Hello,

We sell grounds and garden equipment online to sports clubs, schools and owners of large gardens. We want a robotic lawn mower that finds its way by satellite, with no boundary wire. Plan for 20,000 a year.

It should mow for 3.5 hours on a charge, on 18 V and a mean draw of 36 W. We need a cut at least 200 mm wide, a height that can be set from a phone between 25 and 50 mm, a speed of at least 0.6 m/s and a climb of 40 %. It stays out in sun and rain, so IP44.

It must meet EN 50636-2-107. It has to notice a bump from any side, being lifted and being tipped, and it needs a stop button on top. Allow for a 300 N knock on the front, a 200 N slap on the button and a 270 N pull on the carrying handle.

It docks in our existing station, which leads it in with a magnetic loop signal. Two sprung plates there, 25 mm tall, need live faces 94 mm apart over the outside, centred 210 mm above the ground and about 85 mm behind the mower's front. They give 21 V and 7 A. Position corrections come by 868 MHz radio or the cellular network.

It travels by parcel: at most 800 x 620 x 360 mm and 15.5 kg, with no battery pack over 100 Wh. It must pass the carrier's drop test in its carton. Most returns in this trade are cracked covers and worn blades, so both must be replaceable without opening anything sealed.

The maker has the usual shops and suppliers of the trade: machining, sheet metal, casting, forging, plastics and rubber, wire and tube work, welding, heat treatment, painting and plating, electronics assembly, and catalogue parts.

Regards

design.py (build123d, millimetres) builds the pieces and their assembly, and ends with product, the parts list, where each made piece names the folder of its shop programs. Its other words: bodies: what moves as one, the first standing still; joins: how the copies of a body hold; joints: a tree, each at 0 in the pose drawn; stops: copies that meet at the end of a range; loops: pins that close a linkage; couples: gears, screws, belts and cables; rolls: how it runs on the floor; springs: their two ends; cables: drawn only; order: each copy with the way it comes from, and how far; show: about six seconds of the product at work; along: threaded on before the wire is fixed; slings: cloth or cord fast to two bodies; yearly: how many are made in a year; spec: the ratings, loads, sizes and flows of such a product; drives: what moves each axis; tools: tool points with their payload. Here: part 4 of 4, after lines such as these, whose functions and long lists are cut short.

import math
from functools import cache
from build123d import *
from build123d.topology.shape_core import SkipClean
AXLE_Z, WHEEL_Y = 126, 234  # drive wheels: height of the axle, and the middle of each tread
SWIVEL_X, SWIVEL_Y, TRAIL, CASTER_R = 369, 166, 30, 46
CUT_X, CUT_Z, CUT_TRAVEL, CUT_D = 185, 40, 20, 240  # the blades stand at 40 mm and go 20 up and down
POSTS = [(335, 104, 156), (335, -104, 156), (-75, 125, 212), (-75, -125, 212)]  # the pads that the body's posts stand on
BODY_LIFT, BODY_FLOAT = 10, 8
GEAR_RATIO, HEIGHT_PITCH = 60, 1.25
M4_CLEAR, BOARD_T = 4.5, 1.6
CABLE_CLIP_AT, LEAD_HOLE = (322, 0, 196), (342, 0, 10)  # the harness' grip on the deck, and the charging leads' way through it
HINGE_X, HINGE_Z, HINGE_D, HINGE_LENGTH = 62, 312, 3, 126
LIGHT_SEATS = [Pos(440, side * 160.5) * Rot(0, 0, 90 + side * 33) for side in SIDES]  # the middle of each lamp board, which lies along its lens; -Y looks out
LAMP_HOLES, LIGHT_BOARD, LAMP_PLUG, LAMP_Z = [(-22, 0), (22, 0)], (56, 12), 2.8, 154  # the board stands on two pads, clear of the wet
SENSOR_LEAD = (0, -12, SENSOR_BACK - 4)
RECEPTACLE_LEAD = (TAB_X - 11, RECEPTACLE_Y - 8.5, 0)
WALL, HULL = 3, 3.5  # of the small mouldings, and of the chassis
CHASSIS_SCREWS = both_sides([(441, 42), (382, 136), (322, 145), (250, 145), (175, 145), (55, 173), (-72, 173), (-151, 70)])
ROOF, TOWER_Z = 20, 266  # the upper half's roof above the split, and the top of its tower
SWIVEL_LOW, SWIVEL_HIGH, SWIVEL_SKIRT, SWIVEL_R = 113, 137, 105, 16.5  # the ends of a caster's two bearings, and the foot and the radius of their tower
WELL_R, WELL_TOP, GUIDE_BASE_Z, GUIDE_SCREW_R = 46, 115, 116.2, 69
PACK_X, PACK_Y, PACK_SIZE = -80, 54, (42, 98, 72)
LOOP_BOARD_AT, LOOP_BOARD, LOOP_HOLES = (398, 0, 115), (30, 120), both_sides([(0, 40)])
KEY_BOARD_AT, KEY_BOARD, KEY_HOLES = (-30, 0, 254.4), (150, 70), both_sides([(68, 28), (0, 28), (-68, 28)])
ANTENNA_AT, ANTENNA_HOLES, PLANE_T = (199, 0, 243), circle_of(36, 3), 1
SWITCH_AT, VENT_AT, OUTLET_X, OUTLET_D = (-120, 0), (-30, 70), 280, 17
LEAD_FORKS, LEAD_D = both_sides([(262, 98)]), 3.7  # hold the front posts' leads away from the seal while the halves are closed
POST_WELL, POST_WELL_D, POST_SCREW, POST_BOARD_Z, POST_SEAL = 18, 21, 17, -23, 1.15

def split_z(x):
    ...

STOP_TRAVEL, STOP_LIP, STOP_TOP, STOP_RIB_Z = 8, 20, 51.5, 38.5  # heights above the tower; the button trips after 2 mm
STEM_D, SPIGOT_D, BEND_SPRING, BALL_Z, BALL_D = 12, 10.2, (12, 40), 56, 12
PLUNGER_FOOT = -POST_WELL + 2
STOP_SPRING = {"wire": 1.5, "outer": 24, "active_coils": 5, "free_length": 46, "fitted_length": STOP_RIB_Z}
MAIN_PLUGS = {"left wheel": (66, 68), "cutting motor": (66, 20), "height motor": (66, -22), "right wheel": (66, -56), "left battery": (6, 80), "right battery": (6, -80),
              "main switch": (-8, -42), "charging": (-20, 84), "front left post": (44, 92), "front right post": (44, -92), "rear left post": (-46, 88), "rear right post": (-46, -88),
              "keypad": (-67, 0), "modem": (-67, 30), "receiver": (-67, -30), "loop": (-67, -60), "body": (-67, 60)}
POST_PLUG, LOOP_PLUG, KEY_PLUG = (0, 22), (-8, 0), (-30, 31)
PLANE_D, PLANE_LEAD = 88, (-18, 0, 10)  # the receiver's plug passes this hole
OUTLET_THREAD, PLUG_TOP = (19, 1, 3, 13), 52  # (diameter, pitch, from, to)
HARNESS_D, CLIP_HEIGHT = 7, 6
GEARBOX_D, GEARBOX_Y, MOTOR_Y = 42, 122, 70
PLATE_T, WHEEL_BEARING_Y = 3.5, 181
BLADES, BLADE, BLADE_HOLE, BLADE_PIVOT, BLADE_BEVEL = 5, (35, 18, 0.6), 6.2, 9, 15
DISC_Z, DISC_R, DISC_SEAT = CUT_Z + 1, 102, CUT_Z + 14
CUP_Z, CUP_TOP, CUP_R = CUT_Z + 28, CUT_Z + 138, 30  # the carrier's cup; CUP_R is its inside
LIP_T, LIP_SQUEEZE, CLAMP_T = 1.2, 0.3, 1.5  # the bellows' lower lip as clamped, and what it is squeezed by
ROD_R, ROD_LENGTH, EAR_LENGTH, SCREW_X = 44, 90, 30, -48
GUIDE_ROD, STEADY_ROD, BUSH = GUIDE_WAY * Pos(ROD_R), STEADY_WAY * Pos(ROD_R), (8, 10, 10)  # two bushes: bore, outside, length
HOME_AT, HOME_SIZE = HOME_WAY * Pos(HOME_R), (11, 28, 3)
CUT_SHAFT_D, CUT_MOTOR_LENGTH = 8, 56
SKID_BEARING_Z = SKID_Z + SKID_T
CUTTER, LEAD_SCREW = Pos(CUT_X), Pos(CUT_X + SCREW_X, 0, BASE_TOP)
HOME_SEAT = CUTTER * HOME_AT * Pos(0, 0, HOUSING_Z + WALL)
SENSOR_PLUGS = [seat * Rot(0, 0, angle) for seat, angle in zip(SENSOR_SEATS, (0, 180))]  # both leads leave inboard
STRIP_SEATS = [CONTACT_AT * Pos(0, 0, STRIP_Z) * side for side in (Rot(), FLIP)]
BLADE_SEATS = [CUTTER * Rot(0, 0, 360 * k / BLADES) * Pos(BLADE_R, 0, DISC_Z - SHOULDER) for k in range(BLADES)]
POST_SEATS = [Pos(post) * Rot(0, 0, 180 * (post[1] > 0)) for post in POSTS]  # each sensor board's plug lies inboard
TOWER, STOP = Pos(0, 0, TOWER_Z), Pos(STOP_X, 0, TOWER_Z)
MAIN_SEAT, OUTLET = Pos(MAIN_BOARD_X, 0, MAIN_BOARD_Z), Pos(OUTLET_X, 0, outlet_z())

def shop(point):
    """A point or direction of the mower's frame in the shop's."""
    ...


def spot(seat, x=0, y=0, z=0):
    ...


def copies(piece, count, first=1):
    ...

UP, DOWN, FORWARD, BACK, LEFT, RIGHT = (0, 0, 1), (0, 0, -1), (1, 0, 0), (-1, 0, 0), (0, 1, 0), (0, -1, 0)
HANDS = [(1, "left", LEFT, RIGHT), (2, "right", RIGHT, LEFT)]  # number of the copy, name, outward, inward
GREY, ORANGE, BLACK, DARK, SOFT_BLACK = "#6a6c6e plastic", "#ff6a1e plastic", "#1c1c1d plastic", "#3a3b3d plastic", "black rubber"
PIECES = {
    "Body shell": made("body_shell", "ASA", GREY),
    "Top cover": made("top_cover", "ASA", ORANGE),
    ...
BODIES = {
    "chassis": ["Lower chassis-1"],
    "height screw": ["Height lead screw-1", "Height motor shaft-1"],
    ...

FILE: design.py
JOINS = [
    ["Main switch-1", "Lower chassis-1", "snap"], ["Vent-1", "Lower chassis-1", "snap"], ["Stop magnet-1", "Stop button-1", "glue"],
    ["Satellite receiver-1", "Ground plane-1", "glue"], *[[f"Battery pad-{k}", f"Battery-{k}", "glue"] for k in (1, 2)],
    ["Front bumper-1", "Body shell-1", "snap"], ["Rear bumper-1", "Body shell-1", "snap"],
    ["Cable clip-1", "Body shell-1", "snap"], ["Skid bearing outer ring-1", "Skid hub-1", "press"],
    ["Hub pin-1", "Disc hub-1", "press"], ["Hub pin-1", "Cutting motor rotor-1", "press"], ["Home magnet-1", "Motor carrier-1", "glue"],
    ["Hatch magnet-1", "Hatch-1", "glue"], ["Catch magnet-1", "Hatch-1", "glue"], ["Catch magnet-2", "Top panel-1", "glue"],
    *[[magnet, "Body shell-1", "glue"] for magnet in copies("Bump magnet", 4)],
    *[[bush, "Motor carrier-1", "press"] for bush in copies("Guide bush", 2)],
    *[[rod, "Guide base-1", "press"] for rod in copies("Guide rod", 2)],
    *[[insert, "Cutting disc-1", "press"] for insert in copies("Blade insert", BLADES)],
    *[join for k in range(1, 5) for join in (
        [f"Post magnet-{k}", f"Post plunger-{k}", "glue"], [f"Post spring-{k}", f"Post plunger-{k}", "press"], [f"Post spring-{k}", f"Post head-{k}", "press"],
        [f"Post socket-{k}", "Body shell-1", "snap"], [f"Post boot-{k}", f"Post cap-{k}", "snap"])],
]


def joint(name, kind, on, moves, point, axis, **more):
    return {"name": name, "type": kind, "on": on, "moves": moves, "at": shop(point), "axis": shop(axis), **more}


HATCH_OPEN = 103.5
BEND_Z = sum(BEND_SPRING) / 2
POST_LEAN = round(math.degrees(math.asin(BODY_FLOAT / (BALL_Z - BEND_Z))), 1)
JOINTS = [
    joint("cutting height", "slide", "chassis", "carrier", spot(CUTTER * GUIDE_ROD, z=CUP_TOP - EAR_LENGTH / 2), UP, range=[-CUT_TRAVEL, CUT_TRAVEL]),
    joint("height screw", "hinge", "chassis", "height screw", spot(LEAD_SCREW, z=ROD_LENGTH + 7), UP),
    joint("cutting disc", "hinge", "carrier", "disc", (CUT_X, 0, CUP_Z + 8), UP),
    *[joint(f"blade {k}", "hinge", "disc", f"blade {k}", spot(seat, z=0.3), UP) for k, seat in enumerate(BLADE_SEATS, 1)],
    joint("skid plate", "hinge", "disc", "skid plate", (CUT_X, 0, SKID_BEARING_Z + 4), UP),
    joint("body lift", "slide", "chassis", "posts", POSTS[0], UP, range=[0, BODY_LIFT]),  # each of the four plungers can also rise alone
    # Each post bends any way and ends in a ball: the body floats as far sideways and askew as along, up to the same four pins
    *[joint(f"post {k}", "hinge", "posts", f"post head {k}", spot(seat, z=BEND_Z), LEFT, range=[-POST_LEAN, POST_LEAN], flexes=f"Post spring-{k}") for k, seat in enumerate(POST_SEATS, 1)],
    joint("body on its post", "hinge", "post head 1", "body", spot(POST_SEATS[0], z=BALL_Z), LEFT, range=[-POST_LEAN, POST_LEAN]),
    joint("hatch", "hinge", "body", "hatch", (HINGE_X, 0, HINGE_Z), LEFT, range=[0, HATCH_OPEN]),
    joint("stop button", "slide", "chassis", "stop button", spot(STOP, z=STOP_LIP), DOWN, range=[0, STOP_TRAVEL]),
]
COUPLES = [{"follows": "height screw", "drive": "cutting height", "ratio": -360 / HEIGHT_PITCH, "between": ["Height lead screw-1", "Height nut-1"]}]
DRIVEN = [
    {"joint": "cutting disc", "by": ["Cutting motor stator-1", "Cutting motor rotor-1"], "rated": 0.2, "peak": 0.5, "speed": 2300 * 6},
    {"joint": "cutting height", "by": ["Height motor-1", "Height motor shaft-1"], "rated": 150, "peak": 300, "speed": 2},
]
for k, hand, outward, inward in HANDS:
    side, pair = outward[1], 2 * k - 1
    BODIES[f"{hand} rotor"] = [f"Wheel motor rotor-{k}"]
    BODIES[f"{hand} wheel"] = [f"{piece}-{k}" for piece in ("Gearbox output shaft", "Wheel bearing inner ring", "Wheel spacer", "Wheel hub", "Wheel", "Tyre", "Wheel washer", "Wheel nut", "Hub cap")]
    BODIES[f"{hand} caster"] = [*(f"{piece}-{k}" for piece in ("Caster stem", "Swivel circlip", "Swivel spacer", "Swivel clip", "Axle circlip", "Axle cap")), *copies("Swivel bearing inner ring", 2, pair), *copies("Caster bearing inner ring", 2, pair)]
    BODIES[f"{hand} caster wheel"] = [f"Outer caster wheel half-{k}", f"Inner caster wheel half-{k}", *copies("Caster bearing outer ring", 2, pair)]
    JOINTS += [
        joint(f"{hand} wheel", "hinge", "chassis", f"{hand} wheel", (0, side * (WHEEL_BEARING_Y + 2.5), AXLE_Z), LEFT),
        joint(f"{hand} rotor", "hinge", "chassis", f"{hand} rotor", (0, side * (GEARBOX_Y - 3), AXLE_Z), LEFT),
        joint(f"{hand} swivel", "hinge", "chassis", f"{hand} caster", (SWIVEL_X, side * SWIVEL_Y, SWIVEL_LOW + 4), UP),
        joint(f"{hand} caster wheel", "hinge", f"{hand} caster", f"{hand} caster wheel", (SWIVEL_X - TRAIL, side * SWIVEL_Y, CASTER_R), LEFT),
    ]
    COUPLES.append({"follows": f"{hand} rotor", "drive": f"{hand} wheel", "ratio": GEAR_RATIO, "between": [f"Wheel motor rotor-{k}", f"Gearbox output shaft-{k}"], "unit": True})
    DRIVEN.append({"joint": f"{hand} wheel", "by": [f"Wheel motor stator-{k}", f"Wheel motor rotor-{k}"], "rated": 5, "peak": 10, "speed": 51 * 6})
    JOINS += [
        [f"Wheel bearing outer ring-{k}", f"Motor plate-{k}", "press"], [f"Lip seal-{k}", f"Motor plate-{k}", "press"],
        [f"Tyre-{k}", f"Wheel-{k}", "overmould"], [f"Hub cap-{k}", f"Wheel-{k}", "snap"],
        [f"Outer caster wheel half-{k}", f"Inner caster wheel half-{k}", "weld"],  # by ultrasound
        [f"Caster bearing outer ring-{pair}", f"Inner caster wheel half-{k}", "press"], [f"Caster bearing outer ring-{pair + 1}", f"Outer caster wheel half-{k}", "press"],
        *[[outer, "Lower chassis-1", "press"] for outer in copies("Swivel bearing outer ring", 2, pair)],
        *[[f"{clip}-{k}", f"Caster stem-{k}", kind] for clip, kind in (("Swivel circlip", "snap"), ("Axle circlip", "snap"), ("Swivel clip", "clamp"), ("Axle cap", "clamp"))],
        [f"Sensor plug-{k}", f"Ultrasonic sensor-{k}", "press"], [f"Contact receptacle-{k}", f"Charging strip-{k}", "press"],
        [f"{hand.title()} sensor bezel-1", "Top cover-1", "snap"], [f"Ultrasonic sensor-{k}", f"{hand.title()} sensor bezel-1", "press"],
        [f"{hand.title()} contact holder-1", "Body shell-1", "snap"], [f"{hand.title()} contact holder-1", f"Charging strip-{k}", "overmould"],
    ]


def put(names, way=UP, travel=30, **more):
    return {"put": [names] if isinstance(names, str) else names, "from": shop(way), "travel": travel, **more}


def first(*names):
    return {"put": list(names)}


def group(name, steps, way=UP, travel=30):
    return [{"group": name, "steps": steps}, put("@" + name, way, travel)]


def rings(name, k):
    return [f"{name} outer ring-{k}", f"{name} inner ring-{k}"]


def wheel_drive(k, hand, outward, inward):
    return [
        *group(f"{hand} drive", [
            first(*(f"{piece}-{k}" for piece in ("Gearbox housing", "Gearbox output shaft", "Wheel motor stator", "Wheel motor rotor"))),
            *group(f"{hand} plate", [first(f"Motor plate-{k}"), put(rings("Wheel bearing", k), outward), put(f"Lip seal-{k}", outward)], outward, 80),
            put(copies("Sealing washer", 4, 4 * k - 3), outward), put(copies("Gearbox screw, thread lock", 4, 4 * k - 3), outward), put(f"Motor O-ring-{k}", inward, 105)], outward, 130),
        put(copies("Motor plate screw", 4, 4 * k - 3), outward), put(f"Wheel spacer-{k}", outward, 60), put(f"Wheel hub-{k}", outward, 50),
        *group(f"{hand} wheel", [first(f"Wheel-{k}"), put(f"Tyre-{k}", outward, 50)], outward, 50),  # the tyre is moulded on
        put(f"Wheel washer-{k}", outward), put(f"Wheel nut-{k}", outward), put(f"Hub cap-{k}", outward),
    ]


def caster(k, hand, outward, inward):
    low, high = 2 * k - 1, 2 * k
    return [
        put(rings("Swivel bearing", low), DOWN), put(f"Swivel spacer-{k}"), put(rings("Swivel bearing", high)),
        *group(f"{hand} caster", [
            first(f"Caster stem-{k}"), put(f"Swivel circlip-{k}", UP, 35), put(f"Axle circlip-{k}", RIGHT, 45),
            *group(f"{hand} caster wheel", [first(f"Inner caster wheel half-{k}"), put(f"Outer caster wheel half-{k}", RIGHT), put(rings("Caster bearing", low), LEFT),
                                            put(rings("Caster bearing", high), RIGHT)], RIGHT, 50),
            put(f"Axle cap-{k}", RIGHT)], DOWN, 45),
        put(f"Swivel clip-{k}"),
    ]


ORDER = [
    first("Lower chassis-1"), put(["Main switch-1", "Vent-1"], DOWN), put("Handle-1", DOWN), put(copies("Handle screw", 2), DOWN),
    *group("cutting unit", [
        first("Guide base-1"), put(copies("Guide rod", 2)),
        *group("carrier", [first("Motor carrier-1"), put(["Guide bush-1", "Home magnet-1"]), put(["Guide bush-2", "Height nut-1"], DOWN),
                           put(copies("Height nut screw", 2)), put("Height lead screw-1", UP, 65)], UP, 145),
        put("Cutting motor O-ring-1", UP, 140), put(["Cutting motor stator-1", "Cutting motor rotor-1"], UP, 160),
        put("Cutting bellows-1", DOWN, 55), put("Bellows clamp-1", DOWN), put(copies("Cutting motor screw, thread lock", 4), DOWN),
        *group("height drive", [first("Guide housing-1"), put(["Height motor-1", "Height motor shaft-1"]), put(copies("Height motor screw, thread lock", 2), DOWN),
                                put("Home switch-1"), put(copies("Home switch screw", 2))], UP, 95)], UP, 80),
    put(copies("Guide screw", 4)),
    put("Disc hub-1", DOWN), put("Hub pin-1", FORWARD, 20),
    *group("disc", [first("Cutting disc-1"), put(copies("Blade insert", BLADES)), put(copies("Blade", BLADES), DOWN), put(copies("Blade screw, thread lock", BLADES), DOWN)], DOWN),
    put(copies("Disc screw, thread lock", 3), DOWN),
    *group("skid hub", [first("Skid hub-1"), put(rings("Skid bearing", 1), DOWN)], DOWN),
    put("Skid washer-1", DOWN), put("Skid bearing screw, thread lock-1", DOWN), put("Skid plate-1", DOWN), put("Bearing cover-1", DOWN), put(copies("Skid plate screw", 3), DOWN),
    *(step for hand in HANDS for step in wheel_drive(*hand) + caster(*hand)),
    put(copies("Battery", 2), UP, 130), put(copies("Battery pad", 2), UP, 60),
    *group("board holder", [first("Board holder-1"), put("Main board-1"), put(copies("Main board screw", 6))], UP, 120), put(copies("Holder screw", 4), UP, 90),
    put("Loop sensor board-1"), put(copies("Loop board screw", 2)), put("Sealing cord-1"),
    *group("upper chassis", [
        first("Upper chassis-1"), put("Harness socket-1"), put("Socket nut-1", DOWN),
        put(["Keypad board-1", "Modem-1", "Cellular antenna-1", "Radio antenna-1"], DOWN, 110),
        *group("receiver", [first("Ground plane-1"), put("Satellite receiver-1")], DOWN, 120),
        put(copies("Post sensor board", 4), DOWN),
        put([*copies("Keypad board screw", 6), *copies("Modem screw", 2), *copies("Antenna screw", 4), *copies("Ground plane screw", 3), *copies("Post board screw", 8)], DOWN),
        put(["Keypad-1", "Stop spring-1"]), *group("stop button", [first("Stop button-1"), put("Stop magnet-1", DOWN)], UP, 45), put("Console-1", UP, 50), put(copies("Console screw", 6)),
        *(step for k in range(1, 5) for step in group(f"plunger {k}", [first(f"Post plunger-{k}"), put(f"Post magnet-{k}", DOWN)])),
        put(copies("Lift spring", 4), UP, 40), put(copies("Post O-ring", 4)), put(copies("Post cap", 4)), put(copies("Post cap screw", 8)),
        put(copies("Post spring", 4)), put(copies("Post head", 4)), put(copies("Post boot", 4), UP, 65)], UP, 140),
    put(copies("Chassis screw", len(CHASSIS_SCREWS))), put("Harness plug-1"),
    *group("body", [
        first("Body shell-1"), put(copies("Post socket", 4) + copies("Bump magnet", 4), DOWN), put("Cable clip-1"), put("Front bumper-1", FORWARD, 40), put("Rear bumper-1", BACK, 40),
        put(copies("Lamp board", 2)), put(["Left lens-1", "Right lens-1"]), put(copies("Lens screw", 4), DOWN),
        *(step for k, hand, outward, inward in HANDS for step in group(f"{hand} contact", [first(f"Charging strip-{k}"), put(f"{hand.title()} contact holder-1", inward, 20)], outward, 20)),  # moulded on
        *(put(f"Contact receptacle-{k}", inward, 10) for k, _, _, inward in HANDS),
        *group("cover", [first("Top cover-1"), *(step for k, hand, _, _ in HANDS for step in group(
            f"{hand} sensor", [first(f"{hand.title()} sensor bezel-1"), put(f"Ultrasonic sensor-{k}", BACK, 20)], FORWARD, 20)), put(copies("Sensor plug", 2), BACK, 6)], UP, 80),
        put(copies("Cover screw", 6), DOWN),
        *group("panel", [first("Top panel-1"), put("Catch magnet-2"), {"group": "hatch", "steps": [first("Hatch-1"), put(["Hatch magnet-1", "Catch magnet-1"], DOWN), put("Hinge rod-1", LEFT, 125)]},
                         put("@hatch", DOWN, 110, turn={"at": shop((HINGE_X, 0, HINGE_Z)), "axis": shop(LEFT), "angle": 88}),
                         put(copies("Hinge washer", 2), DOWN), put(copies("Hinge screw", 2), DOWN)], UP, 60),
        put(copies("Panel screw", 6), DOWN)], UP, 280),
]


def cable(d, finish, *runs):
    """A cable from runs of (body, points); it passes each point on the way from the one before to the one after."""
    stops = [(body, Vector(point)) for body, points in runs for point in points]
    through = []
    for k, (body, point) in enumerate(stops):
        legs = [(b - a).normalized() for (_, a), (_, b) in zip(stops[max(k - 1, 0):k + 1], stops[max(k, 1):k + 2])]
        through.append([body, shop(point), shop(sum(legs, Vector()).normalized())])
    return {"d": d, "finish": finish, "through": through}


def plug(name):
    """The way down into a socket of the main board; the cores fan out of their sheath just above it."""
    return [spot(MAIN_SEAT, *MAIN_PLUGS[name], BOARD_T + z) for z in (10, 3)]


def mirrored(points, side):
    return [(x, side * y, z) for x, y, z in points]


# Rails. Two 18 V 5 Ah packs, each behind its own 10 A fuse and charge switch, feed the main board through the main switch: 2 A in work, and the controller holds the sum to 10 A.
#   Motor rail 18 V: behind two switches in series; the stop latch opens one, the controller the other on a lift, a tilt, an open hatch or either stop channel.
#     A resistor across the second switch charges the rail's capacitors; the controller closes that switch 2 s after the first.
#   12 V for the gate drivers, ahead of those switches, so that the bridges still brake.
#   5 V 1.5 A from a step-down converter: the motors' Hall sensors, ultrasonic sensors, modem, satellite receiver. 3.3 V 0.3 A from that: controller, tilt sensor, loop amplifier, keypad, post boards.
#   Charging: 21 V 7 A from the station's charger through both charging strips, a 10 A fuse, an ideal diode and each pack's charge switch.
# Body connector: two poles for each charging strip; six for the ultrasonic sensors and the lamps, which share their supply lines in pairs. Each of its six branches ends in a plug.
# Wheel motors (5 A peak) and cutting motor (8.5 A peak): a three-phase bridge each, with 3 x 1 mm2 and five Hall wires in one cable; they brake through the bridge.
# Height motor: an H-bridge that holds it to 0.36 A, with its encoder in the same cable and the home switch on the same plug.
# Post sensor boards: a Hall sensor for lift and one for bumps, on four wires. Keypad board: keys, lamps, two Hall sensors for the stop button and one for the hatch.
# Loop sensor board: two coils for docking. Lamp boards: 18 V 20 mA each from a low-side switch. No fan and no holding brake.
# The leads from the upper chassis are long enough to be plugged while it is held 100 mm up; the body's, while the body stands beside the chassis.
TO_SOCKET = [(40, 46, 196), (100, 62, 168), (150, 84, 148), (215, 82, 138), (258, 46, 133), (276, 13, 127), (OUTLET_X, 1, 141), spot(OUTLET, z=-12)]
CLIP = Pos(CABLE_CLIP_AT) * Pos(0, 0, CLIP_HEIGHT)
FORK = [spot(CLIP, y=-6), spot(CLIP, y=-10)]  # the harness' sheath ends behind the clip
CABLES = [
    cable(6.5, SOFT_BLACK, ("carrier", [(CUT_X, 0, CUP_Z + WALL + CUT_MOTOR_LENGTH + z) for z in (0, 10)]),
          ("chassis", [(CUT_X + 12, 0, 190), (CUT_X + 6, 10, 218), (168, 26, 233), (135, 34, 232), (80, 26, 222), (34, 21, 198), *plug("cutting motor")])),
    cable(4.4, SOFT_BLACK, ("chassis", [(126, 0, 255), (120, -1, 254), (108, -8, 244), (90, -18, 226), (36, -22, 196), *plug("height motor")])),
    cable(2.5, SOFT_BLACK, ("chassis", [*(spot(HOME_SEAT, x, 0, HOME_SIZE[2] / 2) for x in (HOME_SIZE[0] / 2, HOME_SIZE[0] / 2 + 4)), (150, -50, 219), (132, -47, 221), (110, -40, 218), (84, -32, 211), (40, -26, 194), *plug("height motor")])),
    cable(6, "red rubber", ("chassis", [(*SWITCH_AT, 79), (*SWITCH_AT, 88), (-118, -16, 108), (-111, -50, 117), (-108, -84, 124), (-110, -110, 138), (-116, -118, 160), (-112, -96, 178), (-88, -66, 184), (-58, -46, 186),
                                        *plug("main switch")])),
    cable(3.7, "grey rubber", ("chassis", [*(spot(Pos(LOOP_BOARD_AT), *LOOP_PLUG, BOARD_T + z) for z in (3, 7)), (380, -4, 133), (350, -18, 136), (300, -48, 132), (255, -74, 140), (185, -80, 152), (110, -60, 168),
                                           (40, -48, 196), (-70, -52, 198), (-102, -60, 184), *plug("loop")])),
    cable(5.5, "grey rubber", ("chassis", [*(spot(Pos(KEY_BOARD_AT), *KEY_PLUG, BOARD_T + 3) + (0, y, 0) for y in (0, 6)), (-58, 52, 248), (-44, 50, 230), (-16, 28, 222), (-20, -8, 220), (-56, -16, 218), (-92, -6, 204),
                                           (-107, -1, 184), *plug("keypad")])),
    cable(3.7, "grey rubber", ("chassis", [(74, 0, 256.5), (68, 0, 256.5), (54, -4, 248), (32, -14, 244), (10, 0, 240), (12, 28, 236), (36, 42, 236), (56, 24, 234), (48, 0, 226), (24, -2, 219), (0, 14, 210),
                                           (-30, 30, 204), (-70, 30, 203), (-103, 30, 186), *plug("modem")])),
    cable(3.7, "grey rubber", ("chassis", [*(spot(Pos(ANTENNA_AT), *PLANE_LEAD[:2], z) for z in (1, -4)), (174, -10, 227), (150, -28, 223), (110, -38, 222), (50, -40, 208), (10, -38, 204), (-10, -40, 222), (10, -44, 242),
                                           (30, -48, 224), (10, -46, 206), (-30, -40, 204), (-70, -34, 205), (-103, -30, 186), *plug("receiver")])),
    cable(5, "grey rubber", ("chassis", [*plug("body")[::-1], (-100, 56, 186), (-60, 48, 198), *(Vector(p) + (2.5, 0, 0) for p in TO_SOCKET)])),
    cable(4.5, "red rubber", ("chassis", [*plug("charging")[::-1], (-55, 75, 182), (-26, 58, 189), *(Vector(p) + (-2.5, 0, 0) for p in TO_SOCKET)])),
    cable(HARNESS_D, SOFT_BLACK, ("chassis", [spot(OUTLET, z=PLUG_TOP), spot(OUTLET, z=PLUG_TOP + 10), (279, -12, 240), (276, -38, 243), (272, -52, 218), (278, -46, 186), (302, -32, 164), (340, -27, 158),  # a loop lies on the chassis' roof
                                              (385, -26, 152), (408, 0, 149), (385, 26, 152), (340, 27, 158), (302, 30, 164), (277, 38, 180), (272, 48, 204)]),
          ("body", [(286, 60, 220), (310, 52, 214), spot(CLIP, y=20), spot(CLIP), FORK[0]])),
]
for k, hand, outward, _ in HANDS:
    side = outward[1]
    sensor, lamp, strip = SENSOR_PLUGS[k - 1], LIGHT_SEATS[k - 1], STRIP_SEATS[k - 1]
    fork = [(LEAD_FORKS[0][0] + dx, LEAD_FORKS[0][1], split_z(LEAD_FORKS[0][0]) + ROOF - HULL - 6) for dx in (6, -6)]
    front, rear = ([spot(seat, *POST_PLUG, POST_BOARD_Z - BOARD_T - z) for z in (2, 6)] for seat in POST_SEATS[k - 1::2])
    back_over = [(331, -22, 203), (343, -16, 205), (343, 14, 207), (330, 50, 210)] if side > 0 else [(320, -40, 204)]  # the left leads turn back ahead of the clip
    CABLES += [
        cable(6.5, SOFT_BLACK, ("chassis", mirrored([(0, MOTOR_Y, AXLE_Z), (0, MOTOR_Y - 8, AXLE_Z), (3, 40, 126), (22, 22, 126), (52, 26, 132), (72, 36, 158), (66, 46, 188), (44, 52, 197), (27, 58, 184)], side) + plug(f"{hand} wheel"))),
        cable(6, "red rubber", ("chassis", mirrored([(PACK_X, 103, 120), (PACK_X, 109, 120), (-70, 128, 130), (-52, 134, 154), (-42, 122, 178), (-38, 102, 188), (-36, 85, 183)], side) + plug(f"{hand} battery"))),
        cable(3.7, "grey rubber", ("chassis", front + mirrored([(326, 82, 116), (305, 86, 122), (286, 95, 144), *fork, (225, 104, 132), (170, 108, 112), (110, 110, 130), (60, 100, 172), (14, 93, 180)], side) + plug(f"front {hand} post"))),
        cable(3.7, "grey rubber", ("chassis", rear + mirrored([(-68, 103, 173), (-46, 108, 174), (-18, 96, 178), (-14, 70, 178), (-42, 58, 180), (-72, 64, 181), (-85, 78, 178)], side) + plug(f"rear {hand} post"))),
        cable(1.2, SOFT_BLACK, ("chassis", mirrored([(100, 45, 255.2), (100, 36, 256), (99, 24, 256.8), (98, 15, 257)], side))),
        cable(3, SOFT_BLACK, ("body", [*FORK, *back_over, *mirrored([(298, 80, 208), (256, 88, 214), (212, 96, 222), (176, 108, 236), (172, 124, 254)], side), *(spot(sensor, *SENSOR_LEAD) - Vector(0, side * y, 0) for y in (5, 0))])),
        cable(2.5, SOFT_BLACK, ("body", [*FORK, *back_over, *mirrored([(300, 82, 208), (296, 120, 210), (335, 152, 203), (378, 146, 194), (404, 142, 187), (416, 145, 170)], side),
                                         *(spot(lamp, 0, LAMP_PLUG + y, LAMP_Z + BOARD_T + z) for y, z in ((16, 3), (9, 2), (2, 2)))])),
        cable(2.8, "red rubber" if side > 0 else SOFT_BLACK, ("body", [*FORK, (331, -19, 204), (341, -10, 204), *mirrored([(LEAD_HOLE[0], 1.5, z) for z in (192, 180)] + [(354, 6, 171), (375, 9, 178), (405, 12, 197), (432, 18, 209)], side),
                                                                       *(spot(strip * Pos(RECEPTACLE_LEAD), x) for x in (-8, 0))])),
    ]

product = {
    "name": "Robotic lawn mower",
    "yearly": 20000,
    "pieces": PIECES,
    "bodies": BODIES,
    "joins": JOINS,
    "joints": JOINTS,
    "couples": COUPLES,
    "loops": [{"between": ["body", f"post head {k}"], "type": "ball", "at": shop(spot(seat, z=BALL_Z)), "axis": shop(LEFT)} for k, seat in enumerate(POST_SEATS[1:], 2)],
    "drives": DRIVEN,
    "stops": [
        {"joint": "cutting height", "at": -CUT_TRAVEL, "between": ["Motor carrier-1", "Guide base-1"]},
        {"joint": "cutting height", "at": CUT_TRAVEL, "between": ["Motor carrier-1", "Guide housing-1"]},
        {"joint": "body lift", "at": 0, "between": ["Post plunger-1", "Upper chassis-1"]},
        {"joint": "body lift", "at": BODY_LIFT, "between": ["Post plunger-1", "Post cap-1"]},
        *[{"joint": "post 1", "at": way * POST_LEAN, "between": ["Body shell-1", "Upper chassis-1"]} for way in (1, -1)],
        {"joint": "hatch", "at": 0, "between": ["Hatch-1", "Top panel-1"]},
        {"joint": "hatch", "at": HATCH_OPEN, "between": ["Hatch-1", "Top panel-1"]},
        {"joint": "stop button", "at": 0, "between": ["Stop button-1", "Console-1"]},
        {"joint": "stop button", "at": STOP_TRAVEL, "between": ["Stop button-1", "Upper chassis-1"]},
    ],

    "springs": [
        {"copy": "Cutting bellows-1", "from": ["carrier", shop((CUT_X, 0, CUP_Z - LIP_T))], "to": ["chassis", shop((CUT_X, 0, GUIDE_BASE_Z))]},  # a seal that folds, with next to no force
        {"copy": "Stop spring-1", "from": ["chassis", shop(spot(STOP))], "to": ["stop button", shop(spot(STOP, z=STOP_SPRING["fitted_length"]))]},
        *[{"copy": f"Lift spring-{k}", "from": ["posts", shop(spot(seat, z=PLUNGER_FOOT))], "to": ["chassis", shop(spot(seat))]} for k, seat in enumerate(POST_SEATS, 1)],
        *[{"copy": f"Post spring-{k}", "from": ["posts", shop(spot(seat, z=BEND_SPRING[0]))], "to": [f"post head {k}", shop(spot(seat, z=BEND_SPRING[1]))]} for k, seat in enumerate(POST_SEATS, 1)],
    ],
    "slings": [[f"Post boot-{k}", "chassis", f"post head {k}"] for k in range(1, 5)],
    "rolls": {"along": shop(FORWARD), "wheels": [["left wheel", "Tyre-1"], ["right wheel", "Tyre-2"], ["left caster wheel", "Outer caster wheel half-1"], ["right caster wheel", "Outer caster wheel half-2"]]},
    "tools": [{"on": "Cutting disc-1", "at": shop((CUT_X, 0, DISC_Z)), "payload_kg": 0}],
    "cables": CABLES,
    "order": ORDER,
    "show": [
        {"move": {"cutting height": -CUT_TRAVEL}, "seconds": 0.8},
        {"move": {"roll": 500, "cutting disc": 2160}, "seconds": 2, "steady": True},
        {"move": {"post 1": -POST_LEAN, "cutting disc": 2520}, "seconds": 0.4},
        {"move": {"post 1": 0, "left swivel": 180, "right swivel": 180, "cutting height": CUT_TRAVEL, "cutting disc": 3240}, "seconds": 0.8},
        {"move": {"roll": 200, "cutting disc": 4320}, "seconds": 1.4},
        {"move": {"body lift": BODY_LIFT, "hatch": 100}, "seconds": 0.8},
    ],
    "spec": {"grams": 13800, "size": [720, 560, 320], "volts": 18, "watts": 36, "run_hours": 3.5, "ip": 44,
             "loads": [{"on": "Handle-1", "newtons": 270, "way": shop(UP)}, {"on": "Front bumper-1", "newtons": 300, "way": shop(BACK)}, {"joint": "stop button", "newtons": 200}]},
}
